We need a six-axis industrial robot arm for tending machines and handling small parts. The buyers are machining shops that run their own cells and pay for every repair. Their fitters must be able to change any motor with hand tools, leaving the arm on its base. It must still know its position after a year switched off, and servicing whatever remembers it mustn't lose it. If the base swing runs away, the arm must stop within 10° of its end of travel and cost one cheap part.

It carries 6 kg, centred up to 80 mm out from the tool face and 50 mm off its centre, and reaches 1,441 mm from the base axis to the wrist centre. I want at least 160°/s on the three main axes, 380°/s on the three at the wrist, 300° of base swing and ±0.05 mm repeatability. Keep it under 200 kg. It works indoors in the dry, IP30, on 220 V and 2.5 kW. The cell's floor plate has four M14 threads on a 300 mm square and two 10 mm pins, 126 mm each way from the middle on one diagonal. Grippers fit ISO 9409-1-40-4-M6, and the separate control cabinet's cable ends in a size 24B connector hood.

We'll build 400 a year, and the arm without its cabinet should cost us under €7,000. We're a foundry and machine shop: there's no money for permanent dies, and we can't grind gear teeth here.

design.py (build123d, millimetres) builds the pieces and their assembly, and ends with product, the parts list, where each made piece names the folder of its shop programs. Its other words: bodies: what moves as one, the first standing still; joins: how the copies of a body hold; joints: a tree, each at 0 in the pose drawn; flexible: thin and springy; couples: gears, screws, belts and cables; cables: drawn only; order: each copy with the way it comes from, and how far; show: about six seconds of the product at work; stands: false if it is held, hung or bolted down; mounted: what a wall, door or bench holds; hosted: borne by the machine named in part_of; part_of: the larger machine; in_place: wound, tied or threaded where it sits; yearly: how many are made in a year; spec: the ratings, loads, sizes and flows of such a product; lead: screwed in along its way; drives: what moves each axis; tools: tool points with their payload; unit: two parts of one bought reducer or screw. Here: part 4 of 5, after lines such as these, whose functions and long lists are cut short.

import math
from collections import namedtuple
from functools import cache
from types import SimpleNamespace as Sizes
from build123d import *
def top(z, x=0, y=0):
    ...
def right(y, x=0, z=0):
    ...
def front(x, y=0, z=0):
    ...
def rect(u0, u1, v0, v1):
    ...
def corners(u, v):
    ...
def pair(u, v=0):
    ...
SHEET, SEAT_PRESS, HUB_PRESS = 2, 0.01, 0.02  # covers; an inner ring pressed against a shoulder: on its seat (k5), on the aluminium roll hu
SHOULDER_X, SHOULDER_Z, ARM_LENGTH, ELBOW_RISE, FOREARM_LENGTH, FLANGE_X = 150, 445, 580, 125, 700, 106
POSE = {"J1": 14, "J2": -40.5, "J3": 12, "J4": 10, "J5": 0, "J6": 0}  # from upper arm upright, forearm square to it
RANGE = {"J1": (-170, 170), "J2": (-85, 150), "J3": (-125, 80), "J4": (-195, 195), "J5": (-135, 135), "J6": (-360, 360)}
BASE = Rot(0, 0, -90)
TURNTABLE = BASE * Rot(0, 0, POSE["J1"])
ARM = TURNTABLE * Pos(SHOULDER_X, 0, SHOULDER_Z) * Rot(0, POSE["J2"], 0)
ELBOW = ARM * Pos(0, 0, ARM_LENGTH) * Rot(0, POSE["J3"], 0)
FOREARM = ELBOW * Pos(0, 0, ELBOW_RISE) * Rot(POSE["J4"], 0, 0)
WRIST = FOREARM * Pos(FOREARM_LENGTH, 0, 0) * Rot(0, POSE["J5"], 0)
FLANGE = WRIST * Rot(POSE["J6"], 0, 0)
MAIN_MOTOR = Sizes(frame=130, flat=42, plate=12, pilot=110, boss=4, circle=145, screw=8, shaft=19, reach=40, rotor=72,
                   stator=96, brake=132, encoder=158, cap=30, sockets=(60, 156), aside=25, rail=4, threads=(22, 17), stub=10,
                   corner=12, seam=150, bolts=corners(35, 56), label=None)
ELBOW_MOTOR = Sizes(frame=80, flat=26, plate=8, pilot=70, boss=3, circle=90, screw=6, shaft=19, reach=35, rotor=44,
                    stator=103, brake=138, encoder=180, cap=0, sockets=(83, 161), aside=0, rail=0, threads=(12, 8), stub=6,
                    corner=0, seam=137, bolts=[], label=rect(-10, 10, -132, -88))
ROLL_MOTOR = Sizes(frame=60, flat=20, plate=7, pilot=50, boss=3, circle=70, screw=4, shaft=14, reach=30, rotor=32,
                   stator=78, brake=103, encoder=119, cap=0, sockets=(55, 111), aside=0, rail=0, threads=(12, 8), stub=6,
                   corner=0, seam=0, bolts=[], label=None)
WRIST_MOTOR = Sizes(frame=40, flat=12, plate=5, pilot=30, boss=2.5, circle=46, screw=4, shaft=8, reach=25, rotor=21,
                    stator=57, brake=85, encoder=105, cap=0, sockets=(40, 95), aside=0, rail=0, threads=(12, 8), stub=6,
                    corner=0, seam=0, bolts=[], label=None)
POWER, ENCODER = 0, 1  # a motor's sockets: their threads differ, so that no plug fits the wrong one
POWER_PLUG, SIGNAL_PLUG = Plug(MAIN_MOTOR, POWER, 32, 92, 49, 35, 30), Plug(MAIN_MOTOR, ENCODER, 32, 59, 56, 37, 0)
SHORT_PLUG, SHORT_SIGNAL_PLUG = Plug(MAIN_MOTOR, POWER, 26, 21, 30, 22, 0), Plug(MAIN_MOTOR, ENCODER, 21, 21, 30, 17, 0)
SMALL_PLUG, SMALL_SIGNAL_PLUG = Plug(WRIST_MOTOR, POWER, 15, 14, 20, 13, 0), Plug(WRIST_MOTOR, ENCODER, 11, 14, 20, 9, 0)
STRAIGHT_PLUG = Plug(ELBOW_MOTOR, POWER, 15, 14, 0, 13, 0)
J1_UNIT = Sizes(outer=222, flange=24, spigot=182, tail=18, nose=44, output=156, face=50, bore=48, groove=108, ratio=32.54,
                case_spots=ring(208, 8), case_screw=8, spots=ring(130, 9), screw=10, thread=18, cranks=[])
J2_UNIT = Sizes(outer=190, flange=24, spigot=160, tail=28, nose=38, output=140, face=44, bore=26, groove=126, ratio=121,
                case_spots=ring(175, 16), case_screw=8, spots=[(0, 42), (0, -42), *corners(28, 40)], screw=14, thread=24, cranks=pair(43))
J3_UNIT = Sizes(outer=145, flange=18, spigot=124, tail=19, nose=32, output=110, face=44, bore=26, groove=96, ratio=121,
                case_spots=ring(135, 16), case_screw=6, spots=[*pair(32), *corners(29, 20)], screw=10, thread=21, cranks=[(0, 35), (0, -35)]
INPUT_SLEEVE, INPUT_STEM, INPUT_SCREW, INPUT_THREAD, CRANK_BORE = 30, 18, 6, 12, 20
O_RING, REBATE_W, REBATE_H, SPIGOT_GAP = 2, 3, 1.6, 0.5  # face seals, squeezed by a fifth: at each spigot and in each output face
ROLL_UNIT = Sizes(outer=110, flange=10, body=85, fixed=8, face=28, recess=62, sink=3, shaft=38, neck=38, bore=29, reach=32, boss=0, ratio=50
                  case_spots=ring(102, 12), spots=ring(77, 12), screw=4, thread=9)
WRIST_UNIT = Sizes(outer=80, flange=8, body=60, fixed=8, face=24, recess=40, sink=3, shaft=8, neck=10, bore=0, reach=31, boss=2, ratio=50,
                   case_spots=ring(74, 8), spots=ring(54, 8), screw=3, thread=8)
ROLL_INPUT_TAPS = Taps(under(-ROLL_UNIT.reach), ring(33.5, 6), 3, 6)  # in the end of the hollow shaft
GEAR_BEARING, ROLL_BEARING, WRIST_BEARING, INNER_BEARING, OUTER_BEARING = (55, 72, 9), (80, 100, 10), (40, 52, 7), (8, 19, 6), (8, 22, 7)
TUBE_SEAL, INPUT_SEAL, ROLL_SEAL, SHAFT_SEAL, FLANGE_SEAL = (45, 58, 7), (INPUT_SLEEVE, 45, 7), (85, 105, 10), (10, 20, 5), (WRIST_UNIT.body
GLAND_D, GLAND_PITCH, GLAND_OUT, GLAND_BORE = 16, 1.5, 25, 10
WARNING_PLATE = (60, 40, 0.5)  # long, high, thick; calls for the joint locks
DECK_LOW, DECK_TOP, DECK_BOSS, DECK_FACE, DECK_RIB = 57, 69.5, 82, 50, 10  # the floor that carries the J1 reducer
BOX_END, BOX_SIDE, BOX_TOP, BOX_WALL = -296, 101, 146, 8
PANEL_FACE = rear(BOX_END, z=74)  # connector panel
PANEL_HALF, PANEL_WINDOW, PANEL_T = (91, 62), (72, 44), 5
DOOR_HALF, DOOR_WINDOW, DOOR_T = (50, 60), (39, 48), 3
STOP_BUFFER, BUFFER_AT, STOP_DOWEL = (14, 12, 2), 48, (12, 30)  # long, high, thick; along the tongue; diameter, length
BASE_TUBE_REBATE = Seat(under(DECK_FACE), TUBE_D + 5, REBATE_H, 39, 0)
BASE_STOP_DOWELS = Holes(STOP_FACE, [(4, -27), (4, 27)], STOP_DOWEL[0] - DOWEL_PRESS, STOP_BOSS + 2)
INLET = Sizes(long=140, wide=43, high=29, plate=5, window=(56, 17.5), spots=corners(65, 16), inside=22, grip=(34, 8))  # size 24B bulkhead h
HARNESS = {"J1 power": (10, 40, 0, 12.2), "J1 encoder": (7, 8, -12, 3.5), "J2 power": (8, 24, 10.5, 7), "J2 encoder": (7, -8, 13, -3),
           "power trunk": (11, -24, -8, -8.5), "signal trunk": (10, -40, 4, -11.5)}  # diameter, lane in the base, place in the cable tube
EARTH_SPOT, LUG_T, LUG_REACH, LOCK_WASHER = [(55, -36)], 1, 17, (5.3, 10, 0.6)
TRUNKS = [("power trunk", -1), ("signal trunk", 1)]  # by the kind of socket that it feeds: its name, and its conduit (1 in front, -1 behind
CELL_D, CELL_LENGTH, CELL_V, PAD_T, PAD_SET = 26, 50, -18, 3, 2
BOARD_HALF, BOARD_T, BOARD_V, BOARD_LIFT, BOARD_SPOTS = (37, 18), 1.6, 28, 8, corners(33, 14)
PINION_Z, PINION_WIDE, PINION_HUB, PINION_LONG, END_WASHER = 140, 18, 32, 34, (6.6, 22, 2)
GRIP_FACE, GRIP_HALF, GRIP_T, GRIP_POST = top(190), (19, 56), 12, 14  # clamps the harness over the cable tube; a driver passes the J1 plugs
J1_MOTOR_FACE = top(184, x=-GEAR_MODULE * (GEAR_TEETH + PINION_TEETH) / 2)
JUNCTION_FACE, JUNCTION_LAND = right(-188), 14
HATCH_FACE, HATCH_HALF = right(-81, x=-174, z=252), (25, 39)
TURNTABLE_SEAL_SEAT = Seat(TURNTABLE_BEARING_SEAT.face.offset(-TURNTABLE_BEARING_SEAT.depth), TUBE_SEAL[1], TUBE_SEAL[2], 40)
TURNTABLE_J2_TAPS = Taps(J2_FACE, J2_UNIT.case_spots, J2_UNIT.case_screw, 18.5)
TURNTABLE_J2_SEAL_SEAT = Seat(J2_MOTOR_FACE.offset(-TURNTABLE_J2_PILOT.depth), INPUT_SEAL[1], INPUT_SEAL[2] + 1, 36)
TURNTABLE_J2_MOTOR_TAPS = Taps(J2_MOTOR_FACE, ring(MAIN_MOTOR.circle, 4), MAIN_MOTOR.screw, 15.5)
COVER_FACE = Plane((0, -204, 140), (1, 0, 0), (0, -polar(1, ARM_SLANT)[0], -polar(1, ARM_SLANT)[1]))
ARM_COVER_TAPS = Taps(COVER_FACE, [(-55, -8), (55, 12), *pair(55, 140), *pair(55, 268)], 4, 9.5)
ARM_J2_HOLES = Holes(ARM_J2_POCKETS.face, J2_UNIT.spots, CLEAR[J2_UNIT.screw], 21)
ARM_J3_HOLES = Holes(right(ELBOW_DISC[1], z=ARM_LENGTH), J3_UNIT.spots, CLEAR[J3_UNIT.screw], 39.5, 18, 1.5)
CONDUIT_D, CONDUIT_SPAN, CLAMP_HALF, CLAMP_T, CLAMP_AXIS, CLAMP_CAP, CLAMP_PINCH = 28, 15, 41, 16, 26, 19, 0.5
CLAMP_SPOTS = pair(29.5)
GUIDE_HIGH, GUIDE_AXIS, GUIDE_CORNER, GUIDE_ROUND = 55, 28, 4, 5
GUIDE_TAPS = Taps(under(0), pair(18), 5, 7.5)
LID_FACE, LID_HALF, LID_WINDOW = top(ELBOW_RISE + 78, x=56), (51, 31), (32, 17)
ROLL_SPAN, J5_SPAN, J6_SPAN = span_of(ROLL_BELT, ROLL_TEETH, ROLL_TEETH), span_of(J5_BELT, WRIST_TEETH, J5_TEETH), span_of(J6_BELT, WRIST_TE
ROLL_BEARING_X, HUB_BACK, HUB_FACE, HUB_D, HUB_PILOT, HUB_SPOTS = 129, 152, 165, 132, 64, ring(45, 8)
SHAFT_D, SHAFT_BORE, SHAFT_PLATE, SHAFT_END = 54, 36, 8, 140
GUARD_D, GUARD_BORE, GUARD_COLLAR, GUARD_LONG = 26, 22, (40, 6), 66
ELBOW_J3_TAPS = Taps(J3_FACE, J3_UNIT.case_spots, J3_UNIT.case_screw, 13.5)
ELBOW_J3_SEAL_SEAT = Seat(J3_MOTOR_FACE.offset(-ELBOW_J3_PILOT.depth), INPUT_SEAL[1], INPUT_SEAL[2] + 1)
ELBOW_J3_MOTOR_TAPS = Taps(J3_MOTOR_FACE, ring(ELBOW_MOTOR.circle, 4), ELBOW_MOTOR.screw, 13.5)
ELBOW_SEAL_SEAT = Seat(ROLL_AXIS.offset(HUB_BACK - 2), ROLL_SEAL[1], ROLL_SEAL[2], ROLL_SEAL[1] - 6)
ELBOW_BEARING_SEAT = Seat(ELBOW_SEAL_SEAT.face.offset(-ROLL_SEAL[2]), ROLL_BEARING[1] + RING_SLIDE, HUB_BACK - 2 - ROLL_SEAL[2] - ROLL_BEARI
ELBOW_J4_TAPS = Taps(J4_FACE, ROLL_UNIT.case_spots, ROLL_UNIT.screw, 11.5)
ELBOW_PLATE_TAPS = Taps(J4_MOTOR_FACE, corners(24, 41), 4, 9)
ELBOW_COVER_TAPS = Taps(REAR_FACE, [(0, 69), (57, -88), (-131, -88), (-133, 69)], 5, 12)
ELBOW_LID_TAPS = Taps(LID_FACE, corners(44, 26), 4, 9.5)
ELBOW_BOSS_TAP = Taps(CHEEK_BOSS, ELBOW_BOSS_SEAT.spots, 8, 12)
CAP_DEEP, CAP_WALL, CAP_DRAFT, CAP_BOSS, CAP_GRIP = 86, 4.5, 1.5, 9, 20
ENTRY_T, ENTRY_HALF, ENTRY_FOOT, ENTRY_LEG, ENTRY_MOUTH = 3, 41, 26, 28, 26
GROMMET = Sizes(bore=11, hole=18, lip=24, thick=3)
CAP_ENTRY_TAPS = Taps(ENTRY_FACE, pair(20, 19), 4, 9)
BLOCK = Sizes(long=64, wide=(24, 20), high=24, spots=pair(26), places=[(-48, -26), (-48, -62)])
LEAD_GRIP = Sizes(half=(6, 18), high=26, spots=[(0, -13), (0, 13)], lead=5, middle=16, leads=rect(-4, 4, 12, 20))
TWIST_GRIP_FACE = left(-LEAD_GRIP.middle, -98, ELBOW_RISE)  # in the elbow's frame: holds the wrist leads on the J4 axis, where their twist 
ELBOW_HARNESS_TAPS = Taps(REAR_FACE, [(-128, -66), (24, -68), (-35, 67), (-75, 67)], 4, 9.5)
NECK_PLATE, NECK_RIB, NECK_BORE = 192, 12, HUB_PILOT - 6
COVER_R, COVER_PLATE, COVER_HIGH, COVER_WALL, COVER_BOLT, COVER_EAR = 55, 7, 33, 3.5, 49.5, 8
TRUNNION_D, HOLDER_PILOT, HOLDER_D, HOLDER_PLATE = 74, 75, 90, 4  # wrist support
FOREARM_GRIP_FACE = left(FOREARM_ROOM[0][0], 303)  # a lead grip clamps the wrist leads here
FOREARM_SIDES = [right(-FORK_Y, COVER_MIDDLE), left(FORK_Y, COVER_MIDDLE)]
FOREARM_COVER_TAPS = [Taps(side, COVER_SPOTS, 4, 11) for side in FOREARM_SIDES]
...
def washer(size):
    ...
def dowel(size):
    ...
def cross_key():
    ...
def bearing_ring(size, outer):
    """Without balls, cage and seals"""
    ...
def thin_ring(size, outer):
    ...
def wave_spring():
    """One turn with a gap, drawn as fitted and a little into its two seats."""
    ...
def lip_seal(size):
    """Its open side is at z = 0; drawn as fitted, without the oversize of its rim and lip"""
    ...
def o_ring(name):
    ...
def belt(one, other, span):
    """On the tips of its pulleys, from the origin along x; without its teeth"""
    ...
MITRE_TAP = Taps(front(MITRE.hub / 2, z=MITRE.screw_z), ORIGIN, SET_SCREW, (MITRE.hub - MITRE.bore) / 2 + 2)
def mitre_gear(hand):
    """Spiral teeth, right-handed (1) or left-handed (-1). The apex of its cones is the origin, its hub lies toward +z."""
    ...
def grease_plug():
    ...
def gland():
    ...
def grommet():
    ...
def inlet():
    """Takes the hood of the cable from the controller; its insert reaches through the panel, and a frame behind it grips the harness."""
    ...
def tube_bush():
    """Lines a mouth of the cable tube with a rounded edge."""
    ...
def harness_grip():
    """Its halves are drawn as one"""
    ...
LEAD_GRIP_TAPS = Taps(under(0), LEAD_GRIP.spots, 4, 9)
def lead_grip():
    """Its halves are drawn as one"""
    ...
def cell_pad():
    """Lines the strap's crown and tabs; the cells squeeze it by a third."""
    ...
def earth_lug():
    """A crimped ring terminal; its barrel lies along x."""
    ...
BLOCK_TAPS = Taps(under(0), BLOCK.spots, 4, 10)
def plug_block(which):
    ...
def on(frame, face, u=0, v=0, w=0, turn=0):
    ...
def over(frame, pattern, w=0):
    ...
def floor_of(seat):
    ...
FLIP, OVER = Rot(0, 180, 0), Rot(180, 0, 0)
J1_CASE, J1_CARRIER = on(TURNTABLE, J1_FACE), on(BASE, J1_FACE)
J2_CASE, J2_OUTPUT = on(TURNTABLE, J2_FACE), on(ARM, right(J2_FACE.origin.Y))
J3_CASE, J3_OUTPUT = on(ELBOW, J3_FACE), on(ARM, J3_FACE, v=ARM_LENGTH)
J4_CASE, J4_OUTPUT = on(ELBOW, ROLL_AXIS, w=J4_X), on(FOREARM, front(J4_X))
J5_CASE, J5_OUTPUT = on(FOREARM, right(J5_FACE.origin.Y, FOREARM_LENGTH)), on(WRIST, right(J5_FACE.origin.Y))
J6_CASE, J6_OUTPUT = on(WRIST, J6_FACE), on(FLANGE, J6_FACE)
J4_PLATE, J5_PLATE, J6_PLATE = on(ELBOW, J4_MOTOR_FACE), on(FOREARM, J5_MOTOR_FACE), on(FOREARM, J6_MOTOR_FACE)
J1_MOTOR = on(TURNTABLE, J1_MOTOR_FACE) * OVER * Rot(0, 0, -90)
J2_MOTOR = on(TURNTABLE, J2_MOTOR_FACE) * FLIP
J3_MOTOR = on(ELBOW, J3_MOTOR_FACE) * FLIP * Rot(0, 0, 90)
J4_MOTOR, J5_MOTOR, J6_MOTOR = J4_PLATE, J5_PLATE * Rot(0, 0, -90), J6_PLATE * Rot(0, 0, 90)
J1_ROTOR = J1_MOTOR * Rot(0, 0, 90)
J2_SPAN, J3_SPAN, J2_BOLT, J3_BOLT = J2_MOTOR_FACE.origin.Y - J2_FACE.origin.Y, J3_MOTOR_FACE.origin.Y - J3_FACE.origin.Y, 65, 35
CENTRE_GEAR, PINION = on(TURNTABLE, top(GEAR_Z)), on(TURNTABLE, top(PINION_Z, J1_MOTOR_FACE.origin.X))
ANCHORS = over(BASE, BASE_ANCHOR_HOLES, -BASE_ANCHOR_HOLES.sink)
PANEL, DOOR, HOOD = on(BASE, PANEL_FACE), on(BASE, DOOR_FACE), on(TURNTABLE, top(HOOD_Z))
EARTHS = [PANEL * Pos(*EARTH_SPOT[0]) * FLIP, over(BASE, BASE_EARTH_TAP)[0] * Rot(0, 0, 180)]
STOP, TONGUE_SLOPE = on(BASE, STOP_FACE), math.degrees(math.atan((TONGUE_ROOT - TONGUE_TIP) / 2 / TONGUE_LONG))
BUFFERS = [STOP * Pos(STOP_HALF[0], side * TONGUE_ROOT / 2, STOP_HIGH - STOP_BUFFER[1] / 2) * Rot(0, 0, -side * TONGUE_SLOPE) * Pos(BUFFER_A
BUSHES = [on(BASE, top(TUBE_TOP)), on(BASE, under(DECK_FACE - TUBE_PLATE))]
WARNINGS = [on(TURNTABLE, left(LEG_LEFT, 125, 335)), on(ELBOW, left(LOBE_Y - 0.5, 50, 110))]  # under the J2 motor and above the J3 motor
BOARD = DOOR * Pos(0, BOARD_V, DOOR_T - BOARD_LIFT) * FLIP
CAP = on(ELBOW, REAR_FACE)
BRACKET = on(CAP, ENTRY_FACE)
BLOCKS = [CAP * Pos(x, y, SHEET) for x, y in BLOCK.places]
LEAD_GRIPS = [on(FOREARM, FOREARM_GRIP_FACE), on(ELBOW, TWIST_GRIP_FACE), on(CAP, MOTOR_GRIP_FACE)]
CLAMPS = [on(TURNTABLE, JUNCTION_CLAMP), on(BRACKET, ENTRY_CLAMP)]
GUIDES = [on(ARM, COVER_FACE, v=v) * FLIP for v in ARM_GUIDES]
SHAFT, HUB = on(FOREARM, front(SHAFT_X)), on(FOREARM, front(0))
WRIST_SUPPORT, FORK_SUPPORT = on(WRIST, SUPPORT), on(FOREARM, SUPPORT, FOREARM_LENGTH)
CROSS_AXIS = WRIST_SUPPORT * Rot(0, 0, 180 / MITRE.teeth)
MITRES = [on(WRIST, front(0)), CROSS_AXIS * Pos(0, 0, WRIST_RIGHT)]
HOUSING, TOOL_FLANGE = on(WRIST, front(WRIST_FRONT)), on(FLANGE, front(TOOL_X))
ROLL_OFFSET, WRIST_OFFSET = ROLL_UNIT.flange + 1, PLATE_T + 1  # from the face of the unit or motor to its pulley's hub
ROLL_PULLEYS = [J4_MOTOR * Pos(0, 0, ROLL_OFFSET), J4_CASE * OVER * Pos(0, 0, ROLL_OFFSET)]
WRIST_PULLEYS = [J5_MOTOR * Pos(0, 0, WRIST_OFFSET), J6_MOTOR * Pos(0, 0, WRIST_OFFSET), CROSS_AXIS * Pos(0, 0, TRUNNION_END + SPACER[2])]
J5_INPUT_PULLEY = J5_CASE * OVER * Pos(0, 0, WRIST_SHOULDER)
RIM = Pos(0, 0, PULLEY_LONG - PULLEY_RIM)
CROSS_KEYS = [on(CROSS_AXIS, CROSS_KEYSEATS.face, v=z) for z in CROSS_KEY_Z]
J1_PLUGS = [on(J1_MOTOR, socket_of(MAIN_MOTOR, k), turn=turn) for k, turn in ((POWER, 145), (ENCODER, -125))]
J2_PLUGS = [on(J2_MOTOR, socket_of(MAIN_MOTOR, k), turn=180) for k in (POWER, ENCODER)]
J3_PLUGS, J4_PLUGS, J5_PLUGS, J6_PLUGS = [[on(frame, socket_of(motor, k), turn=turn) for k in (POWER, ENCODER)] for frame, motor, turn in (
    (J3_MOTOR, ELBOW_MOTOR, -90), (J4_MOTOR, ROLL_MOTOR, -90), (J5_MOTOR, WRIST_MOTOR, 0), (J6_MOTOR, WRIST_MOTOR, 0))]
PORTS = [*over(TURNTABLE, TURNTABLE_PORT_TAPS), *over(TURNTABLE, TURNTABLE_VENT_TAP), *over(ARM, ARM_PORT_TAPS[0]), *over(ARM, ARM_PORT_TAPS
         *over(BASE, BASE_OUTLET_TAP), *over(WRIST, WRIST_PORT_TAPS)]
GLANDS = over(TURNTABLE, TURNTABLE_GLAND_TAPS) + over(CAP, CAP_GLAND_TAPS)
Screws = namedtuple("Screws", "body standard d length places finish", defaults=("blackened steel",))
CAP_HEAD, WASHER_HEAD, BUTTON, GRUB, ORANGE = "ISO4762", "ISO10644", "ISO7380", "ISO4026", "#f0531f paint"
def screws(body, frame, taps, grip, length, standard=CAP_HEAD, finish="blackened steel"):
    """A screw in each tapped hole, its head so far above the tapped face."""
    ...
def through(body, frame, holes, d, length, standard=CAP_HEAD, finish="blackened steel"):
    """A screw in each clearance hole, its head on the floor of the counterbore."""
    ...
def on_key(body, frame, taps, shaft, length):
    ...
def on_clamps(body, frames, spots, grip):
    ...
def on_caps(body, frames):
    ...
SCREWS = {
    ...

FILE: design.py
    "J2 case screw": screws("turntable", TURNTABLE, TURNTABLE_J2_TAPS, J2_UNIT.flange, 40, finish=ORANGE),
    "J2 motor screw": screws("turntable", TURNTABLE, TURNTABLE_J2_MOTOR_TAPS, MAIN_MOTOR.plate, 25),
    "J2 input screw": screws("J2 rotor", J2_MOTOR, shaft_tap(MAIN_MOTOR), J2_BOLT - INPUT_THREAD, J2_BOLT),
    "J2 output screw": through("arm", ARM, ARM_J2_HOLES, J2_UNIT.screw, 40, finish=ORANGE),
    "J3 output screw": through("arm", ARM, ARM_J3_HOLES, J3_UNIT.screw, 55, finish=ORANGE),
    "Arm cover screw": screws("arm", ARM, ARM_COVER_TAPS, SHEET, 10, BUTTON, ORANGE),
    "Guide screw": on_clamps("arm", GUIDES, GUIDE_TAPS.spots, SHEET),
    "J3 case screw": screws("elbow", ELBOW, ELBOW_J3_TAPS, J3_UNIT.flange, 30, finish=ORANGE),
    "J3 motor screw": screws("elbow", ELBOW, ELBOW_J3_MOTOR_TAPS, ELBOW_MOTOR.plate, 20),
    "J3 input screw": screws("J3 rotor", J3_MOTOR, shaft_tap(ELBOW_MOTOR), J3_BOLT - INPUT_THREAD, J3_BOLT),
    "J4 case screw": screws("elbow", ELBOW, ELBOW_J4_TAPS, ROLL_UNIT.flange, 20),
    "J4 motor screw": screws("elbow", J4_PLATE, motor_taps(ROLL_MOTOR), ROLL_MOTOR.plate, 12),
    "J4 plate screw": screws("elbow", ELBOW, ELBOW_PLATE_TAPS, PLATE_T + SLOT_WASHER_T, 12, WASHER_HEAD),
    "J4 motor set screw": on_key("J4 rotor", ROLL_PULLEYS[0], pulley_tap(ROLL_MOTOR_PULLEY), ROLL_MOTOR.shaft, 5),
    "J4 pulley screw": screws("J4 input", J4_CASE, ROLL_INPUT_TAPS, ROLL_INPUT_PULLEY.web, 8),
    "Cheek screw": screws("elbow", ELBOW, ELBOW_BOSS_TAP, 0, 10, finish=ORANGE),
    "Elbow lid screw": screws("elbow", ELBOW, ELBOW_LID_TAPS, SHEET, 10, finish=ORANGE),
    "Elbow cover screw": screws("elbow", ELBOW, ELBOW_COVER_TAPS, CAP_GRIP, 30),
    "Harness plate screw": screws("elbow", ELBOW, ELBOW_HARNESS_TAPS, SHEET, 10),
    "Block screw": Screws("elbow", BUTTON, BLOCK_TAPS.d, 10, [place for frame in BLOCKS for place in over(frame, BLOCK_TAPS, SHEET)]),
    "Twist grip screw": screws("elbow", LEAD_GRIPS[1], LEAD_GRIP_TAPS, SHEET, 10, BUTTON),
    "Motor grip screw": screws("elbow", LEAD_GRIPS[2], LEAD_GRIP_TAPS, SHEET, 10, BUTTON),
    "Bracket screw": screws("elbow", CAP, CAP_ENTRY_TAPS, ENTRY_T, 8),
    "Bracket clamp screw": on_clamps("elbow", CLAMPS[1:], CLAMP_SPOTS, ENTRY_T),
    "Bracket cap screw": on_caps("elbow", CLAMPS[1:]),
    "J4 output screw": screws("forearm", J4_OUTPUT, output_taps(ROLL_UNIT), SHAFT_PLATE, 16),
    "Hub screw": through("forearm", HUB, HUB_HOLES, SHAFT_TAPS.d, 40),
    "Neck screw": screws("forearm", HUB, HUB_TAPS, NECK_PLATE - HUB_FACE, 40, finish=ORANGE),
    "J5 motor screw": screws("forearm", J5_PLATE, motor_taps(WRIST_MOTOR), WRIST_MOTOR.plate, 10),
    "J6 motor screw": screws("forearm", J6_PLATE, motor_taps(WRIST_MOTOR), WRIST_MOTOR.plate, 10),
    "J5 plate screw": screws("forearm", FOREARM, FOREARM_PLATE_TAPS[1], PLATE_T + SLOT_WASHER_T, 12, WASHER_HEAD),
    "J6 plate screw": screws("forearm", FOREARM, FOREARM_PLATE_TAPS[0], PLATE_T + SLOT_WASHER_T, 12, WASHER_HEAD),
    "Lead grip screw": through("forearm", FOREARM, FOREARM_GRIP_HOLES, LEAD_GRIP_TAPS.d, 14),
    **{f"{body.replace('rotor', 'motor')} set screw": on_key(body, place, pulley_tap(WRIST_PULLEY), WRIST_PULLEY.bore, 5)
       for body, place in zip(("J5 rotor", "J6 rotor", "J6 shaft"), WRIST_PULLEYS)},
    "J5 input set screw": on_key("J5 input", J5_INPUT_PULLEY, pulley_tap(J5_PULLEY), J5_PULLEY.bore, 5),
    "Input mitre set screw": on_key("J6 input", MITRES[0], MITRE_TAP, MITRE.bore, 6),
    "Shaft mitre set screw": on_key("J6 shaft", MITRES[1], MITRE_TAP, MITRE.bore, 6),
    "J5 case screw": screws("forearm", FOREARM, FOREARM_J5_TAPS, WRIST_UNIT.flange, 14),
    "Holder screw": screws("forearm", FOREARM, FOREARM_HOLDER_TAPS, HOLDER_PLATE, 8),

    "Right cover screw": screws("forearm", FOREARM, FOREARM_COVER_TAPS[0], COVER_PLATE - 0.5, 16, finish=ORANGE),
    "Left cover screw": screws("forearm", FOREARM, FOREARM_COVER_TAPS[1], COVER_PLATE - 0.5, 16, finish=ORANGE),
    "J5 output screw": through("wrist", WRIST, WRIST_J5_HOLES, WRIST_UNIT.screw, 12),
    "Trunnion screw": screws("wrist", WRIST, WRIST_TRUNNION_TAPS, TRUNNION_PLATE, 10),
    "Retainer screw": screws("wrist", WRIST_SUPPORT, TRUNNION_TAPS, RETAINER_T, 8),
    "J6 case screw": screws("wrist", WRIST, WRIST_J6_TAPS, WRIST_UNIT.flange, 14),
    "Housing screw": through("wrist", HOUSING, HOUSING_HOLES, WRIST_LUG_TAPS.d, 16, finish=ORANGE),
    "Housing grease screw": screws("wrist", HOUSING, HOUSING_PORTS[0], 0, 8, BUTTON, ORANGE),
    "Housing vent screw": screws("wrist", HOUSING, HOUSING_PORTS[1], 0, 8, BUTTON, ORANGE),
    "Seal ring screw": screws("wrist", HOUSING, HOUSING_RING_TAPS, SEAL_RING_T, 6, finish=ORANGE),
    "Carrier screw": screws("flange", J6_OUTPUT, output_taps(WRIST_UNIT), CARRIER_T, 14, finish=ORANGE),
    "Flange screw": through("flange", TOOL_FLANGE, TOOL_HOLES, CARRIER_TAPS.d, 16),
}


def shape_of(name):
    return screw(*SCREWS[name][1:4])


if __name__ == "__main__":
    anchor_washer, clamp_foot, clamp_cap, conduit_guide, forearm_cover = make_anchor_washer(), make_clamp_foot(), make_clamp_cap(), make_conduit_guide(), make_forearm_cover()
    wrist_plate, wrist_pulley, wrist_rim, shaft_spacer = make_wrist_motor_plate(), make_wrist_pulley(), make_wrist_pulley_rim(), make_shaft_spacer()
    main_stator, main_brake, main_encoder, main_rotor = (part(MAIN_MOTOR) for part in (motor_stator, motor_brake, motor_encoder, motor_rotor))
    wrist_stator, wrist_brake, wrist_encoder, wrist_rotor = (part(WRIST_MOTOR) for part in (motor_stator, motor_brake, motor_encoder, motor_rotor))
    wrist_case, wrist_output, wrist_input = wave_case(WRIST_UNIT), wave_output(WRIST_UNIT), wave_input(WRIST_UNIT)
    small_plug, small_signal_plug, lug, lock_washer = motor_plug(SMALL_PLUG), motor_plug(SMALL_SIGNAL_PLUG), earth_lug(), washer(LOCK_WASHER)
    stop_dowel, buffer, bush, key = dowel(STOP_DOWEL), plate(corners(STOP_BUFFER[0] / 2, STOP_BUFFER[1] / 2), STOP_BUFFER[2]), tube_bush(), cross_key()
    input_seal, port_plug, cable_gland, grip = lip_seal(INPUT_SEAL), grease_plug(), gland(), lead_grip()
    cell, standoff = rod(CELL_D, -CELL_LENGTH / 2, CELL_LENGTH / 2), turned(rect(1.5, STANDOFF_D / 2, 0, BOARD_LIFT))
    seal_depth = REBATE_H / 2 - SPIGOT_GAP
    warning = plate(corners(WARNING_PLATE[0] / 2, WARNING_PLATE[1] / 2), WARNING_PLATE[2], radius=2)
    assembly = Compound(children=[
        BASE * make_base(),  # Base-1
        *[place * anchor_washer for place in ANCHORS],  # Anchor washer
        STOP * make_j1_stop(),  # J1 stop-1
        *[place * stop_dowel for place in over(BASE, BASE_STOP_DOWELS, -STOP_DOWEL[1] / 2)],  # Stop dowel
        *[place * buffer for place in BUFFERS],  # Stop buffer
        on(BASE, top(DECK_FACE)) * make_cable_tube(),  # Cable tube-1
        *[place * bush for place in BUSHES],  # Tube bush
        on(BASE, BASE_TUBE_REBATE.face, w=-REBATE_H / 2) * o_ring("Tube O-ring"),  # Tube O-ring-1
        PANEL * make_connector_panel(),  # Connector panel-1
        PANEL * Pos(0, 0, PANEL_T) * inlet(),  # Inlet connector-1
        *[place * lug for place in EARTHS],  # Earth lug
        *[place * Pos(0, 0, LUG_T) * lock_washer for place in EARTHS],  # Earth washer
        DOOR * make_battery_door(),  # Battery door-1
        DOOR * Pos(0, CELL_V) * FLIP * make_battery_strap(),  # Battery strap-1
        DOOR * Pos(0, CELL_V) * FLIP * cell_pad(),  # Cell pad-1
        *[on(DOOR, right(CELL_V, u, -CELL_D / 2)) * cell for u, _ in pair(CELL_D / 2)],  # Backup cell
        *[DOOR * Pos(u, v, DOOR_T) * FLIP * standoff for u, v in STANDOFF_SPOTS],  # Standoff
        BOARD * make_battery_board(),  # Battery board-1
        J1_CARRIER * cycloid_output(J1_UNIT),  # J1 reducer carrier-1
        J1_CASE * cycloid_case(J1_UNIT),  # J1 reducer case-1
        J1_CASE * j1_input(),  # J1 reducer input-1
        J1_CASE * Pos(0, 0, -REBATE_H / 2) * o_ring("J1 O-ring"),  # J1 O-ring-1
        J1_CARRIER * Pos(0, 0, J1_UNIT.face - REBATE_H / 2) * o_ring("J1 face O-ring"),  # J1 face O-ring-1
        CENTRE_GEAR * make_centre_gear(),  # Centre gear-1
        CENTRE_GEAR * Pos(0, 0, GEAR_SHOULDER) * thin_ring(GEAR_BEARING, False),  # Gear bearing inner ring-1
        CENTRE_GEAR * Pos(0, 0, GEAR_SHOULDER) * thin_ring(GEAR_BEARING, True),  # Gear bearing outer ring-1
        on(TURNTABLE, TURNTABLE_SEAL_SEAT.face) * FLIP * lip_seal(TUBE_SEAL),  # Tube seal-1
        TURNTABLE * make_turntable(),  # Turntable-1
        on(TURNTABLE, GRIP_FACE) * harness_grip(),  # Harness grip-1
        *[place * main_stator for place in (J1_MOTOR, J2_MOTOR)],  # Main motor stator
        *[place * main_brake for place in (J1_MOTOR, J2_MOTOR)],  # Main motor brake
        *[place * main_encoder for place in (J1_MOTOR, J2_MOTOR)],  # Main motor encoder
        *[place * main_rotor for place in (J1_ROTOR, J2_MOTOR)],  # Main motor rotor
        PINION * make_pinion(),  # Pinion-1
        J1_ROTOR * Pos(0, 0, MAIN_MOTOR.reach) * washer(END_WASHER),  # Pinion washer-1
        on(TURNTABLE, J1_MOTOR_FACE, w=-REBATE_H / 2) * o_ring("Motor O-ring"),  # Motor O-ring-1
        J1_PLUGS[POWER] * motor_plug(SHORT_PLUG),  # J1 power plug-1
        J1_PLUGS[ENCODER] * motor_plug(SHORT_SIGNAL_PLUG),  # J1 encoder plug-1
        J2_PLUGS[POWER] * motor_plug(POWER_PLUG),  # J2 power plug-1
        J2_PLUGS[ENCODER] * motor_plug(SIGNAL_PLUG),  # J2 encoder plug-1
        HOOD * make_motor_hood(),  # Motor hood-1
        on(TURNTABLE, HATCH_FACE) * make_hatch(),  # Hatch-1
        on(TURNTABLE, JUNCTION_FACE) * make_junction_cover(),  # Junction cover-1
        *[place * warning for place in WARNINGS],  # Warning plate
        *[place * clamp_foot for place in CLAMPS],  # Clamp foot
        *[place * Pos(0, 0, CLAMP_AXIS) * clamp_cap for place in CLAMPS],  # Clamp cap
        *[place * cable_gland for place in GLANDS],  # Cable gland
        *[place * port_plug for place in PORTS],  # Grease plug
        J2_CASE * cycloid_case(J2_UNIT),  # J2 reducer case-1
        J2_OUTPUT * cycloid_output(J2_UNIT),  # J2 reducer output-1
        J2_MOTOR * input_gear(MAIN_MOTOR, J2_UNIT, J2_SPAN, J2_BOLT),  # J2 reducer input-1
        J2_CASE * Pos(0, 0, seal_depth - J2_UNIT.tail) * o_ring("J2 O-ring"),  # J2 O-ring-1
        J2_OUTPUT * Pos(0, 0, J2_UNIT.face - REBATE_H / 2) * o_ring("J2 face O-ring"),  # J2 face O-ring-1
        *[place * input_seal for place in (on(TURNTABLE, floor_of(TURNTABLE_J2_SEAL_SEAT)), on(ELBOW, floor_of(ELBOW_J3_SEAL_SEAT)))],  # Input seal
        ARM * make_upper_arm(),  # Upper arm-1
        on(ARM, COVER_FACE) * make_arm_cover(),  # Arm cover-1
        *[place * conduit_guide for place in GUIDES],  # Conduit guide
        J3_CASE * cycloid_case(J3_UNIT),  # J3 reducer case-1
        J3_OUTPUT * cycloid_output(J3_UNIT),  # J3 reducer output-1
        J3_MOTOR * input_gear(ELBOW_MOTOR, J3_UNIT, J3_SPAN, J3_BOLT),  # J3 reducer input-1
        J3_CASE * Pos(0, 0, seal_depth - J3_UNIT.tail) * o_ring("J3 O-ring"),  # J3 O-ring-1
        J3_OUTPUT * Pos(0, 0, J3_UNIT.face - REBATE_H / 2) * o_ring("J3 face O-ring"),  # J3 face O-ring-1
        ELBOW * make_elbow_housing(),  # Elbow housing-1
        J3_MOTOR * motor_stator(ELBOW_MOTOR),  # J3 motor stator-1
        J3_MOTOR * motor_brake(ELBOW_MOTOR),  # J3 motor brake-1
        J3_MOTOR * motor_encoder(ELBOW_MOTOR),  # J3 motor encoder-1
        J3_MOTOR * motor_rotor(ELBOW_MOTOR),  # J3 motor rotor-1
        J4_MOTOR * motor_stator(ROLL_MOTOR),  # J4 motor stator-1
        J4_MOTOR * motor_brake(ROLL_MOTOR),  # J4 motor brake-1
        J4_MOTOR * motor_encoder(ROLL_MOTOR),  # J4 motor encoder-1
        J4_MOTOR * motor_rotor(ROLL_MOTOR),  # J4 motor rotor-1
        J3_PLUGS[POWER] * motor_plug(STRAIGHT_PLUG),  # Straight plug-1
        *[places[POWER] * small_plug for places in (J4_PLUGS, J5_PLUGS, J6_PLUGS)],  # Angled plug
        *[places[ENCODER] * small_signal_plug for places in (J3_PLUGS, J4_PLUGS, J5_PLUGS, J6_PLUGS)],  # Encoder plug
        J4_PLATE * make_roll_motor_plate(),  # Roll motor plate-1
        ROLL_PULLEYS[0] * make_roll_motor_pulley(),  # Roll motor pulley-1
        ROLL_PULLEYS[1] * make_roll_input_pulley(),  # Roll input pulley-1
        ROLL_PULLEYS[0] * RIM * make_roll_pulley_rim(),  # Roll pulley rim-1
        ROLL_PULLEYS[0] * belt(ROLL_MOTOR_PULLEY, ROLL_INPUT_PULLEY, ROLL_SPAN),  # J4 belt-1
        J4_CASE * wave_case(ROLL_UNIT),  # J4 reducer case-1
        J4_OUTPUT * wave_output(ROLL_UNIT),  # J4 reducer output-1
        J4_CASE * wave_input(ROLL_UNIT),  # J4 reducer input-1
        SHAFT * Pos(0, 0, -ROLL_UNIT.sink) * make_guard_tube(),  # Guard tube-1
        SHAFT * make_roll_shaft(),  # Roll shaft-1
        HUB * make_roll_hub(),  # Roll hub-1
        HUB * Pos(0, 0, ROLL_BEARING_X) * thin_ring(ROLL_BEARING, False),  # Roll bearing inner ring-1
        HUB * Pos(0, 0, ROLL_BEARING_X) * thin_ring(ROLL_BEARING, True),  # Roll bearing outer ring-1
        on(ELBOW, floor_of(ELBOW_BEARING_SEAT)) * wave_spring(),  # Roll bearing spring-1
        on(ELBOW, floor_of(ELBOW_SEAL_SEAT)) * lip_seal(ROLL_SEAL),  # Roll seal-1
        on(ELBOW, LID_FACE) * make_elbow_lid(),  # Elbow lid-1
        CAP * make_elbow_cover(),  # Elbow cover-1
        CAP * make_harness_plate(),  # Harness plate-1
        BLOCKS[POWER] * plug_block(POWER),  # Power block-1
        BLOCKS[ENCODER] * plug_block(ENCODER),  # Signal block-1
        BRACKET * make_conduit_bracket(),  # Conduit bracket-1
        *[BRACKET * Pos(u, v) * grommet() for u, v in pair(CONDUIT_SPAN)],  # Grommet
        FOREARM * make_forearm(),  # Forearm-1
        *[on(FOREARM, side) * forearm_cover for side in FOREARM_SIDES],  # Forearm cover
        *[place * wrist_stator for place in (J5_MOTOR, J6_MOTOR)],  # Wrist motor stator
        *[place * wrist_brake for place in (J5_MOTOR, J6_MOTOR)],  # Wrist motor brake
        *[place * wrist_encoder for place in (J5_MOTOR, J6_MOTOR)],  # Wrist motor encoder
        *[place * wrist_rotor for place in (J5_MOTOR, J6_MOTOR)],  # Wrist motor rotor
        *[place * grip for place in LEAD_GRIPS],  # Lead grip
        *[place * wrist_plate for place in (J5_PLATE, J6_PLATE)],  # Wrist motor plate
        *[place * wrist_pulley for place in WRIST_PULLEYS],  # Wrist pulley
        *[place * RIM * wrist_rim for place in WRIST_PULLEYS],  # Wrist pulley rim
        J5_INPUT_PULLEY * make_j5_pulley(),  # J5 pulley-1
        J5_INPUT_PULLEY * RIM * make_j5_pulley_rim(),  # J5 pulley rim-1
        J5_PLATE * Pos(-J5_SPAN, 0, WRIST_OFFSET) * belt(J5_PULLEY, WRIST_PULLEY, J5_SPAN),  # J5 belt-1
        J6_PLATE * Pos(0, 0, WRIST_OFFSET) * belt(WRIST_PULLEY, WRIST_PULLEY, J6_SPAN),  # J6 belt-1
        *[place * wrist_case for place in (J5_CASE, J6_CASE)],  # Wrist reducer case
        *[place * wrist_output for place in (J5_OUTPUT, J6_OUTPUT)],  # Wrist reducer output
        *[place * wrist_input for place in (J5_CASE, J6_CASE)],  # Wrist reducer input
        WRIST * make_wrist_body(),  # Wrist body-1
        WRIST_SUPPORT * make_trunnion(),  # Trunnion-1
        WRIST_SUPPORT * Pos(0, 0, BEARING_Z) * thin_ring(WRIST_BEARING, False),  # Wrist bearing inner ring-1
        WRIST_SUPPORT * Pos(0, 0, BEARING_Z) * thin_ring(WRIST_BEARING, True),  # Wrist bearing outer ring-1
        FORK_SUPPORT * make_bearing_holder(),  # Bearing holder-1
        WRIST_SUPPORT * Pos(0, 0, TRUNNION_END) * make_bearing_retainer(),  # Bearing retainer-1
        CROSS_AXIS * make_cross_shaft(),  # Cross shaft-1
        WRIST_SUPPORT * Pos(0, 0, INNER_BEARING_Z) * bearing_ring(INNER_BEARING, False),  # Shaft bearing inner ring-1
        WRIST_SUPPORT * Pos(0, 0, INNER_BEARING_Z) * bearing_ring(INNER_BEARING, True),  # Shaft bearing outer ring-1
        WRIST_SUPPORT * Pos(0, 0, OUTER_BEARING_Z) * bearing_ring(OUTER_BEARING, False),  # Pulley bearing inner ring-1
        WRIST_SUPPORT * Pos(0, 0, OUTER_BEARING_Z) * bearing_ring(OUTER_BEARING, True),  # Pulley bearing outer ring-1
        WRIST_SUPPORT * Pos(0, 0, SHAFT_SEAL_Z) * lip_seal(SHAFT_SEAL),  # Shaft seal-1
        *[CROSS_AXIS * Pos(0, 0, z) * shaft_spacer for z in (INNER_BEARING_Z - SPACER[2], TRUNNION_END)],  # Shaft spacer
        *[place * key for place in CROSS_KEYS],  # Shaft key
        MITRES[0] * Pos(0, 0, MITRE.back) * make_mitre_spacer(),  # Mitre spacer-1
        MITRES[0] * mitre_gear(1),  # Input mitre gear-1
        MITRES[1] * mitre_gear(-1),  # Shaft mitre gear-1
        HOUSING * make_j6_housing(),  # J6 housing-1
        HOUSING * Pos(0, 0, HOUSING_SEAL_Z) * lip_seal(FLANGE_SEAL),  # Flange seal-1
        HOUSING * Pos(0, 0, HOUSING_LONG) * make_seal_ring(),  # Seal ring-1
        on(FLANGE, front(CARRIER_X)) * make_flange_carrier(),  # Flange carrier-1
        TOOL_FLANGE * make_tool_flange(),  # Tool flange-1
        TOOL_FLANGE * Pos(0, -TOOL_DOWEL_R, -CARRIER_DOWEL.depth) * dowel(TOOL_DOWEL),  # Flange dowel-1
        *[place * shape_of("Anchor screw") for place in SCREWS["Anchor screw"].places],  # Anchor screw
        *[place * shape_of("Stop screw") for place in SCREWS["Stop screw"].places],  # Stop screw
        *[place * shape_of("J1 carrier screw") for place in SCREWS["J1 carrier screw"].places],  # J1 carrier screw
        *[place * shape_of("Tube screw") for place in SCREWS["Tube screw"].places],  # Tube screw
        *[place * shape_of("Panel screw") for place in SCREWS["Panel screw"].places],  # Panel screw
        *[place * shape_of("Inlet screw") for place in SCREWS["Inlet screw"].places],  # Inlet screw
        *[place * shape_of("Earth screw") for place in SCREWS["Earth screw"].places],  # Earth screw
        *[place * shape_of("Door screw") for place in SCREWS["Door screw"].places],  # Door screw
        *[place * shape_of("Strap screw") for place in SCREWS["Strap screw"].places],  # Strap screw
        *[place * shape_of("Board screw") for place in SCREWS["Board screw"].places],  # Board screw
        *[place * shape_of("J1 case screw") for place in SCREWS["J1 case screw"].places],  # J1 case screw
        *[place * shape_of("Stop dog") for place in SCREWS["Stop dog"].places],  # Stop dog
        *[place * shape_of("Harness grip screw") for place in SCREWS["Harness grip screw"].places],  # Harness grip screw
        *[place * shape_of("Centre gear screw") for place in SCREWS["Centre gear screw"].places],  # Centre gear screw
        *[place * shape_of("Pinion set screw") for place in SCREWS["Pinion set screw"].places],  # Pinion set screw
        *[place * shape_of("Pinion end screw") for place in SCREWS["Pinion end screw"].places],  # Pinion end screw
        *[place * shape_of("J1 motor screw") for place in SCREWS["J1 motor screw"].places],  # J1 motor screw
        *[place * shape_of("Hood screw") for place in SCREWS["Hood screw"].places],  # Hood screw
        *[place * shape_of("Hatch screw") for place in SCREWS["Hatch screw"].places],  # Hatch screw
        *[place * shape_of("Ledge screw") for place in SCREWS["Ledge screw"].places],  # Ledge screw
        *[place * shape_of("Blanking screw") for place in SCREWS["Blanking screw"].places],  # Blanking screw
        *[place * shape_of("Eye blanking screw") for place in SCREWS["Eye blanking screw"].places],  # Eye blanking screw

        *[place * shape_of("Junction cover screw") for place in SCREWS["Junction cover screw"].places],  # Junction cover screw
        *[place * shape_of("Junction clamp screw") for place in SCREWS["Junction clamp screw"].places],  # Junction clamp screw
        *[place * shape_of("Junction cap screw") for place in SCREWS["Junction cap screw"].places],  # Junction cap screw
        *[place * shape_of("J2 case screw") for place in SCREWS["J2 case screw"].places],  # J2 case screw
        *[place * shape_of("J2 motor screw") for place in SCREWS["J2 motor screw"].places],  # J2 motor screw
        *[place * shape_of("J2 input screw") for place in SCREWS["J2 input screw"].places],  # J2 input screw
        *[place * shape_of("J2 output screw") for place in SCREWS["J2 output screw"].places],  # J2 output screw
        *[place * shape_of("J3 output screw") for place in SCREWS["J3 output screw"].places],  # J3 output screw
        *[place * shape_of("Arm cover screw") for place in SCREWS["Arm cover screw"].places],  # Arm cover screw
        *[place * shape_of("Guide screw") for place in SCREWS["Guide screw"].places],  # Guide screw
        *[place * shape_of("J3 case screw") for place in SCREWS["J3 case screw"].places],  # J3 case screw
        *[place * shape_of("J3 motor screw") for place in SCREWS["J3 motor screw"].places],  # J3 motor screw
        *[place * shape_of("J3 input screw") for place in SCREWS["J3 input screw"].places],  # J3 input screw
        *[place * shape_of("J4 case screw") for place in SCREWS["J4 case screw"].places],  # J4 case screw
        *[place * shape_of("J4 motor screw") for place in SCREWS["J4 motor screw"].places],  # J4 motor screw
        *[place * shape_of("J4 plate screw") for place in SCREWS["J4 plate screw"].places],  # J4 plate screw
        *[place * shape_of("J4 motor set screw") for place in SCREWS["J4 motor set screw"].places],  # J4 motor set screw
        *[place * shape_of("J4 pulley screw") for place in SCREWS["J4 pulley screw"].places],  # J4 pulley screw
        *[place * shape_of("Cheek screw") for place in SCREWS["Cheek screw"].places],  # Cheek screw
        *[place * shape_of("Elbow lid screw") for place in SCREWS["Elbow lid screw"].places],  # Elbow lid screw
        *[place * shape_of("Elbow cover screw") for place in SCREWS["Elbow cover screw"].places],  # Elbow cover screw
        *[place * shape_of("Harness plate screw") for place in SCREWS["Harness plate screw"].places],  # Harness plate screw
        *[place * shape_of("Block screw") for place in SCREWS["Block screw"].places],  # Block screw
        *[place * shape_of("Twist grip screw") for place in SCREWS["Twist grip screw"].places],  # Twist grip screw
        *[place * shape_of("Motor grip screw") for place in SCREWS["Motor grip screw"].places],  # Motor grip screw
        *[place * shape_of("Bracket screw") for place in SCREWS["Bracket screw"].places],  # Bracket screw
        *[place * shape_of("Bracket clamp screw") for place in SCREWS["Bracket clamp screw"].places],  # Bracket clamp screw
        *[place * shape_of("Bracket cap screw") for place in SCREWS["Bracket cap screw"].places],  # Bracket cap screw
        *[place * shape_of("J4 output screw") for place in SCREWS["J4 output screw"].places],  # J4 output screw
        *[place * shape_of("Hub screw") for place in SCREWS["Hub screw"].places],  # Hub screw
        *[place * shape_of("Neck screw") for place in SCREWS["Neck screw"].places],  # Neck screw
        *[place * shape_of("J5 motor screw") for place in SCREWS["J5 motor screw"].places],  # J5 motor screw
        *[place * shape_of("J6 motor screw") for place in SCREWS["J6 motor screw"].places],  # J6 motor screw
        *[place * shape_of("J5 plate screw") for place in SCREWS["J5 plate screw"].places],  # J5 plate screw
        *[place * shape_of("J6 plate screw") for place in SCREWS["J6 plate screw"].places],  # J6 plate screw
        *[place * shape_of("Lead grip screw") for place in SCREWS["Lead grip screw"].places],  # Lead grip screw
        *[place * shape_of("J5 motor set screw") for place in SCREWS["J5 motor set screw"].places],  # J5 motor set screw
        *[place * shape_of("J5 input set screw") for place in SCREWS["J5 input set screw"].places],  # J5 input set screw
        *[place * shape_of("J6 motor set screw") for place in SCREWS["J6 motor set screw"].places],  # J6 motor set screw
        *[place * shape_of("J6 shaft set screw") for place in SCREWS["J6 shaft set screw"].places],  # J6 shaft set screw
        *[place * shape_of("Input mitre set screw") for place in SCREWS["Input mitre set screw"].places],  # Input mitre set screw
        *[place * shape_of("Shaft mitre set screw") for place in SCREWS["Shaft mitre set screw"].places],  # Shaft mitre set screw
        *[place * shape_of("J5 case screw") for place in SCREWS["J5 case screw"].places],  # J5 case screw
        *[place * shape_of("Holder screw") for place in SCREWS["Holder screw"].places],  # Holder screw
        *[place * shape_of("Right cover screw") for place in SCREWS["Right cover screw"].places],  # Right cover screw
        *[place * shape_of("Left cover screw") for place in SCREWS["Left cover screw"].places],  # Left cover screw
        *[place * shape_of("J5 output screw") for place in SCREWS["J5 output screw"].places],  # J5 output screw
        *[place * shape_of("Trunnion screw") for place in SCREWS["Trunnion screw"].places],  # Trunnion screw
        *[place * shape_of("Retainer screw") for place in SCREWS["Retainer screw"].places],  # Retainer screw
        *[place * shape_of("J6 case screw") for place in SCREWS["J6 case screw"].places],  # J6 case screw
        *[place * shape_of("Housing screw") for place in SCREWS["Housing screw"].places],  # Housing screw
        *[place * shape_of("Housing grease screw") for place in SCREWS["Housing grease screw"].places],  # Housing grease screw
        *[place * shape_of("Housing vent screw") for place in SCREWS["Housing vent screw"].places],  # Housing vent screw
        *[place * shape_of("Seal ring screw") for place in SCREWS["Seal ring screw"].places],  # Seal ring screw
        *[place * shape_of("Carrier screw") for place in SCREWS["Carrier screw"].places],  # Carrier screw
        *[place * shape_of("Flange screw") for place in SCREWS["Flange screw"].places],  # Flange screw
    ])


# ================================================================ the product

def each(name, *numbers):
    """Copies of a piece by their numbers; of a screw, all of them."""
    numbers = numbers or range(1, len(SCREWS[name].places) + 1 if name in SCREWS else 2)
    return [f"{name}-{k}" for k in numbers]


def all_of(*items):
    """Names of pieces, of single copies and of groups, and lists of copies, as one list of copies."""
    return [copy for item in items for copy in (item if isinstance(item, list) else [item] if item[0] == "@" or item[-1].isdigit() else each(item))]


def spot(frame, x=0, y=0, z=0):
    return [round(v, 3) for v in (frame * Pos(x, y, z)).position]


def way(frame, x=0, y=0, z=1):
    return [round(v, 6) for v in ((frame * Pos(x, y, z)).position - frame.position).normalized()]


def made(material, finish, *names):
    return {name: {"folder": name.lower().replace(" ", "_"), "material": material, "finish": finish} for name in names}


def bought(name, material, finish, grams, *threads):
    return {"bought": name, "material": material, "finish": finish, "grams": grams, **({"threads": sum(threads, [])} if threads else {})}


def servo(piece, name, motor, grams):
    stator, brake, encoder, rotor = grams
    tapped = [thread(shaft_tap(motor))] * (motor.shaft == MAIN_MOTOR.shaft)
    return {f"{piece} stator": bought(name, "steel", "black paint", stator, thread(socket_thread(motor, POWER), True)),
            f"{piece} brake": bought(name, "steel", "black paint", brake),
            f"{piece} encoder": bought(name, "aluminium", "black paint", encoder, thread(socket_thread(motor, ENCODER), True)),
            f"{piece} rotor": bought(name, "steel", "steel", rotor, *tapped)}


def reducer(piece, name, unit, grams, output="output", finish="steel", input_taps=()):
    return {f"{piece} case": bought(name, "steel", finish, grams[0]),
            f"{piece} {output}": bought(name, "steel", "steel", grams[1], thread(output_taps(unit))),
            f"{piece} input": bought(name, "steel", "steel", grams[2], *map(thread, input_taps))}


def bearing(piece, name, size, grams):
    name = f"ball bearing {name}-2RS C3 {size[0]} x {size[1]} x {size[2]}"
    return {f"{piece} inner ring": bought(name, "steel", "steel", grams * 0.4), f"{piece} outer ring": bought(name, "steel", "steel", grams * 0.6)}


def seal(size, grams):
    return bought(f"radial shaft seal TC {size[0]} x {size[1]} x {size[2]} NBR", "rubber NBR", "black rubber", grams)


def plug(name, kind, grams):
    return bought(name, "zinc", "black plastic", grams, thread(plug_thread(kind)))


def motor_copies(piece, number=1):
    return [f"{piece} {part}-{number}" for part in ("stator", "brake", "encoder")]


def body(name, *items):
    return all_of(*items, *[screw_name for screw_name, kind in SCREWS.items() if kind.body == name])


def hinge(name, parent, moves, frame, axis=(0, 0, 1)):
    joint = {"name": name, "type": "hinge", "on": parent, "moves": moves, "at": spot(frame), "axis": way(frame, *axis)}
    return {**joint, "range": [end - POSE[name] for end in RANGE[name]]} if name in RANGE else joint


def put(frame, travel, *items):
    """These come from so far along the frame's z axis."""
    return {"put": all_of(*items), "from": way(frame, z=travel), "travel": abs(travel)}


def first(*items):
    return {"put": all_of(*items)}


def drive_in(*names):
    return [put(SCREWS[name].places[0], SCREWS[name].length + 1, name) for name in names]


def round_corner(name, frame, spots, lift):
    """Each comes from the side and then down along the frame's z axis."""
    return [{"put": [f"{name}-{k}"], "path": [[lift * v for v in way(frame)], [60 * v for v in way(frame, *place, 0)]]} for k, place in enumerate(spots, 1)]


def group(name, *steps):
    return {"group": name, "steps": list(steps)}


def rings(piece, number=1):
    return [f"{piece} inner ring-{number}", f"{piece} outer ring-{number}"]


def rimmed(frame, pulley, rim):
    """The rim is pressed on at the bench."""
    return group(f"{pulley} with rim", first(pulley), put(frame, 5, rim))


def pulley_steps(frame, pulley, set_screw):
    return [put(frame, 30, f"@{pulley} with rim"), *drive_in(set_screw)]


def by_path(frame, name, *moves):
    """It leaves its place by these moves in the frame."""
    return {"put": all_of(name), "path": [[round(Vector(move).length * v, 4) for v in way(frame, *move)] for move in moves]}


def earth_steps(number):
    return [put(EARTHS[number - 1], 10, f"Earth {piece}-{number}") for piece in ("lug", "washer", "screw")]


def clamp_steps(number, foot_screws, cap_screws):
    frame = CLAMPS[number - 1]
    return [put(frame, 10, f"Clamp foot-{number}"), put(frame, -10, foot_screws), put(frame, 10, f"Clamp cap-{number}"), put(frame, 26, cap_screws)]


def wrist_drive(axis, number, plate_frame, plugs):
    return [rimmed(plate_frame, f"Wrist pulley-{number}", f"Wrist pulley rim-{number}"),
            group(f"{axis} drive", first(motor_copies("Wrist motor", number), f"Wrist motor rotor-{number}"), put(plate_frame, 30, f"Wrist motor plate-{number}"),
                  *drive_in(f"{axis} motor screw"), put(plugs[POWER], 8, f"Angled plug-{number + 1}", f"Encoder plug-{number + 2}"),
                  *pulley_steps(plate_frame, f"Wrist pulley-{number}", f"{axis} motor set screw")),
            put(plate_frame, 110, f"@{axis} drive"), {"put": [f"{axis} belt-1"], "in_place": "wound"}, *drive_in(f"{axis} plate screw")]


FRAMES = {"base": BASE, "turntable": TURNTABLE, "arm": ARM, "elbow": ELBOW, "forearm": FOREARM}
UP, DOWN, AHEAD, BACK, LEFT, RIGHT = (0, 0, 1), (0, 0, -1), (1, 0, 0), (-1, 0, 0), (0, 1, 0), (0, -1, 0)


def via(name, *points, frame=None):
    """Points of a cable on a body, each a place and a heading in that body's frame or in another."""
    frame = frame or FRAMES[name]
    return [[name, spot(frame, *place), way(frame, *heading)] for place, heading in points]


def into(name, frame, kind):
    """The end of a lead in its plug."""
    return via(name, ((kind.reach, 0, kind.high), BACK) if kind.reach else ((0, 0, kind.high + kind.nut / 2 + 1), DOWN), frame=frame)


def bent(name, d, *runs):
    """Points of a cable along straight runs between places, with each corner bent to three and a half diameters."""
    places, radius = [Vector(place) for run in runs for place in run], 3.5 * d
    points = [(places[0], places[1] - places[0])]
    for before, here, after in zip(places, places[1:], places[2:]):
        a, b = (here - before).normalized(), (after - here).normalized()
        half = math.radians(a.get_angle(b)) / 2
        run = radius * math.tan(half)
        points += [(here - a * run, a), (here + (b - a).normalized() * (radius / math.cos(half) - radius), a + b), (here + b * run, b)]
    return via(name, *points, (places[-1], places[-1] - places[-2]), frame=Pos(0, 0, 0))


def past(frame, *places):
    return [spot(frame, *place) for place in places]


def leaving(frame, place, heading, run):
    """A cable's first straight run."""
    return past(frame, place, Vector(place) + Vector(heading) * run)


def reaching(frame, place, heading, run):
    """Its last."""
    return past(frame, Vector(place) - Vector(heading) * run, place)


def cable(d, *runs, finish="black rubber"):
    return {"d": d, "finish": finish, "through": sum(runs, [])}


def from_inlet(name, *runs):
    """From the grip of the inlet, under the deck and up through the cable tube to the grip on the turntable; it twists over all that length."""
    d, lane, x, y = HARNESS[name]
    face, z = BOX_END - PANEL_T, PANEL_FACE.origin.Z
    low = via("base", ((face + INLET.inside, lane, z), AHEAD), ((face + sum(INLET.grip), lane, z), AHEAD), ((-160, lane, 34), (1, -lane / 400, -0.45)), ((x - 42, y + lane / 3, 13 - x / 4), (1, -lane / 130, 0)))
    return cable(d, low, via("base", ((x, y, DECK_FACE + 4), UP), frame=TURNTABLE), via("turntable", ((x, y, GRIP_FACE.origin.Z), UP)), *runs)


def over_grip(name, rise, *runs):
    """On from the top of that grip."""
    d, _, x, y = HARNESS[name]
    return bent("turntable", d, leaving(TURNTABLE, (x, y, GRIP_FACE.origin.Z + GRIP_T), UP, rise), *runs)


def to_plug(frame, kind, run):
    return reaching(frame, (kind.reach, 0, kind.high), BACK, run) if kind.reach else reaching(frame, (0, 0, kind.high + kind.nut / 2 + 1), DOWN, run)


def to_gland(name, rise, corner, run, frame):
    """A J2 lead from the grip out through its gland."""
    return over_grip(name, rise, past(TURNTABLE, corner), reaching(frame, (0, 0, GLAND_OUT), UP, GLAND_OUT + run))


def trunk(which, rise, corners_on_way, run):
    """Up to its conduit."""
    name, side = TRUNKS[which]
    return from_inlet(name, over_grip(name, rise, past(TURNTABLE, *corners_on_way), reaching(CLAMPS[0], (side * CONDUIT_SPAN, 18, CLAMP_AXIS), RIGHT, run)))


def trunk_end(which, run, *loop):
    """From its conduit in a loop that lets the cover come off, into the top of its plug block."""
    name, side = TRUNKS[which]
    d = HARNESS[name][0]
    return cable(d, bent("elbow", d, leaving(BRACKET, (side * CONDUIT_SPAN, 0, ENTRY_T + GROMMET.thick), DOWN, run), past(CAP, *loop), reaching(BLOCKS[which], (-16, 0, BLOCK.high), DOWN, 30)))


def j3_lead(which, inside, loop, v, outside, corner):
    """From the right end of its plug block in a loop to its gland in the cover, and on to the motor. inside and outside are the first and last run of each part."""
    d, frame, kind = 6, GLANDS[3 - which], (STRAIGHT_PLUG, SMALL_SIGNAL_PLUG)[which]
    return cable(d, bent("elbow", d, leaving(BLOCKS[which], (BLOCK_END, v, BLOCK.high / 2), AHEAD, inside[0]), past(CAP, *loop), reaching(frame, (0, 0, 0), UP, inside[1])),
                 bent("elbow", d, leaving(frame, (0, 0, GLAND_OUT), UP, outside[0]), past(ELBOW, corner), to_plug(J3_PLUGS[which], kind, outside[1])))


def j4_lead(which, entry, run, corner, *points):
    """From the left end of its plug block through the grip over the motor's pulley, and past the motor's plate to its plug."""
    grip, (y, z) = LEAD_GRIPS[2], LEAD_GRIP.leads[2 + which]
    return cable(LEAD_GRIP.lead, bent("elbow", LEAD_GRIP.lead, leaving(BLOCKS[which], (-BLOCK_END, *entry), BACK, run), past(CAP, corner), reaching(grip, (-LEAD_GRIP.half[0], y, z), BACK, 19)),
                 via("elbow", ((-27, y, z - 10), (-0.6, 0, -0.8)), frame=grip), via("elbow", *points), into("elbow", J4_PLUGS[which], (SMALL_PLUG, SMALL_SIGNAL_PLUG)[which]))


def conduit(side, shoulder, elbow):
    """From the junction box in a bow past the shoulder, through the guides in the arm's channel and in a bow round the elbow; side is 1 in front, -1 behind."""
    s = side * CONDUIT_SPAN
    return cable(CONDUIT_D, via("turntable", ((s, 18, CLAMP_AXIS), RIGHT), ((s, -10, CLAMP_AXIS), RIGHT), frame=CLAMPS[0]),
                 via("turntable", *shoulder[:2]), via("arm", shoulder[2]),
                 *[via("arm", ((-s, 0, GUIDE_AXIS), LEFT), frame=frame) for frame in GUIDES],
                 via("arm", *elbow[:2]), via("elbow", *elbow[2:]),
                 via("elbow", ((s, 0, ENTRY_LEG - 2), DOWN), ((s, 0, ENTRY_T + GROMMET.thick), DOWN), frame=BRACKET), finish="black plastic")


def wrist_lead(which, entry, runs, y, z, loop, plugs, arch=()):
    """From the top of its plug block in an arch to the grip in the elbow. It twists from there, through the guard tube and the roll shaft, to the grip in the
    forearm, and goes on in a loop that lets the motor come out, to its plug."""
    fixed, grip, half = TWIST_GRIP_FACE.origin.X, FOREARM_GRIP_FACE.origin, LEAD_GRIP.half[0]
    beside = grip.Y + LEAD_GRIP.middle
    return cable(LEAD_GRIP.lead, bent("elbow", LEAD_GRIP.lead, leaving(BLOCKS[which], (*entry, BLOCK.high), UP, runs[0]), past(CAP, *arch),
                                      reaching(ELBOW, (fixed + half, z, ELBOW_RISE - y), AHEAD, 2 * half + runs[1])),
                 via("elbow", ((SHAFT_X - ROLL_UNIT.sink - GUARD_LONG - 4, z, ELBOW_RISE - y), AHEAD)),
                 via("forearm", *[((x, y, z), AHEAD) for x in (SHAFT_X + 20, HUB_FACE + 20)], *[((grip.X + u, beside + y, z), AHEAD) for u, _ in pair(half)], *loop),
                 into("forearm", plugs[which], (SMALL_PLUG, SMALL_SIGNAL_PLUG)[which]))


BLOCK_END = BLOCK.long / 2

product = {
    "name": "Six-axis industrial robot arm",
    "yearly": 400,
    "pieces": {
        **made("ductile iron", ORANGE, "Base", "Turntable", "Upper arm"),
        **made("aluminium A356", ORANGE, "Motor hood", "Elbow housing", "Elbow cover", "Forearm", "Forearm cover", "Wrist body"),
        **made("mild steel S235", ORANGE, "Junction cover", "Hatch", "Arm cover", "Elbow lid", "Connector panel", "Battery door", "Seal ring"),
        **made("mild steel S235", "black paint", "Conduit bracket"),
        **made("mild steel S235", "zinc steel", "Roll motor plate", "Wrist motor plate", "Bearing retainer"),
        **made("stainless steel 304", "stainless steel", "Battery strap"),
        **made("steel C45", "blackened steel", "Anchor washer"),
        **made("structural steel S355", "blackened steel", "J1 stop"),
        **made("steel C45", "steel", "Cable tube", "Cross shaft", "Shaft spacer", "Mitre spacer", "Tool flange"),
        **made("aluminium 7075-T6", "aluminium", "Roll shaft", "Roll hub", "Trunnion"),
        **made("case-hardening steel 16MnCr5", "steel", "Centre gear", "Pinion"),
        **made("aluminium 6061-T6", "black paint", "Clamp foot", "Clamp cap"),
        **made("aluminium 6061-T6", "black anodised aluminium", "Conduit guide"),
        **made("aluminium 6061-T6", "aluminium", "Wrist pulley", "Wrist pulley rim", "J5 pulley", "J5 pulley rim", "Roll motor pulley", "Roll input pulley", "Roll pulley rim", "Bearing holder"),
        **made("aluminium 6061-T6", ORANGE, "J6 housing", "Flange carrier"),
        **made("acetal (POM)", "white plastic", "Guard tube"),
        **made("FR4", "green", "Battery board"),
        **made("aluminium 5052-H32", "aluminium", "Harness plate"),
        # The J1 motor's shaft stands in the grease room, which the motor's own oil seal closes
        **servo("Main motor", "AC servo motor 130 frame with shaft oil seal 220 V 1.5 kW 4.78 N m 3000 rpm, brake 24 V 8 N m, 17-bit absolute encoder", MAIN_MOTOR, (4300, 1400, 600, 1900)),
        **servo("J3 motor", "AC servo motor 80 frame 220 V 750 W 2.39 N m 3000 rpm, brake 24 V 3.2 N m, 17-bit absolute encoder", ELBOW_MOTOR, (1800, 700, 250, 750)),
        **servo("J4 motor", "AC servo motor 60 frame 220 V 400 W 1.27 N m 3000 rpm, brake 24 V 1.3 N m, 17-bit absolute encoder", ROLL_MOTOR, (850, 350, 100, 400)),
        **servo("Wrist motor", "AC servo motor 40 frame 220 V 100 W 0.32 N m 3000 rpm, brake 24 V 0.32 N m, 17-bit absolute encoder", WRIST_MOTOR, (320, 170, 50, 120)),
        **reducer("J1 reducer", "cycloidal reducer RV-50C, ratio 32.54, hollow, 490 N m", J1_UNIT, (4900, 9350, 350), "carrier", input_taps=[J1_INPUT_TAPS]),
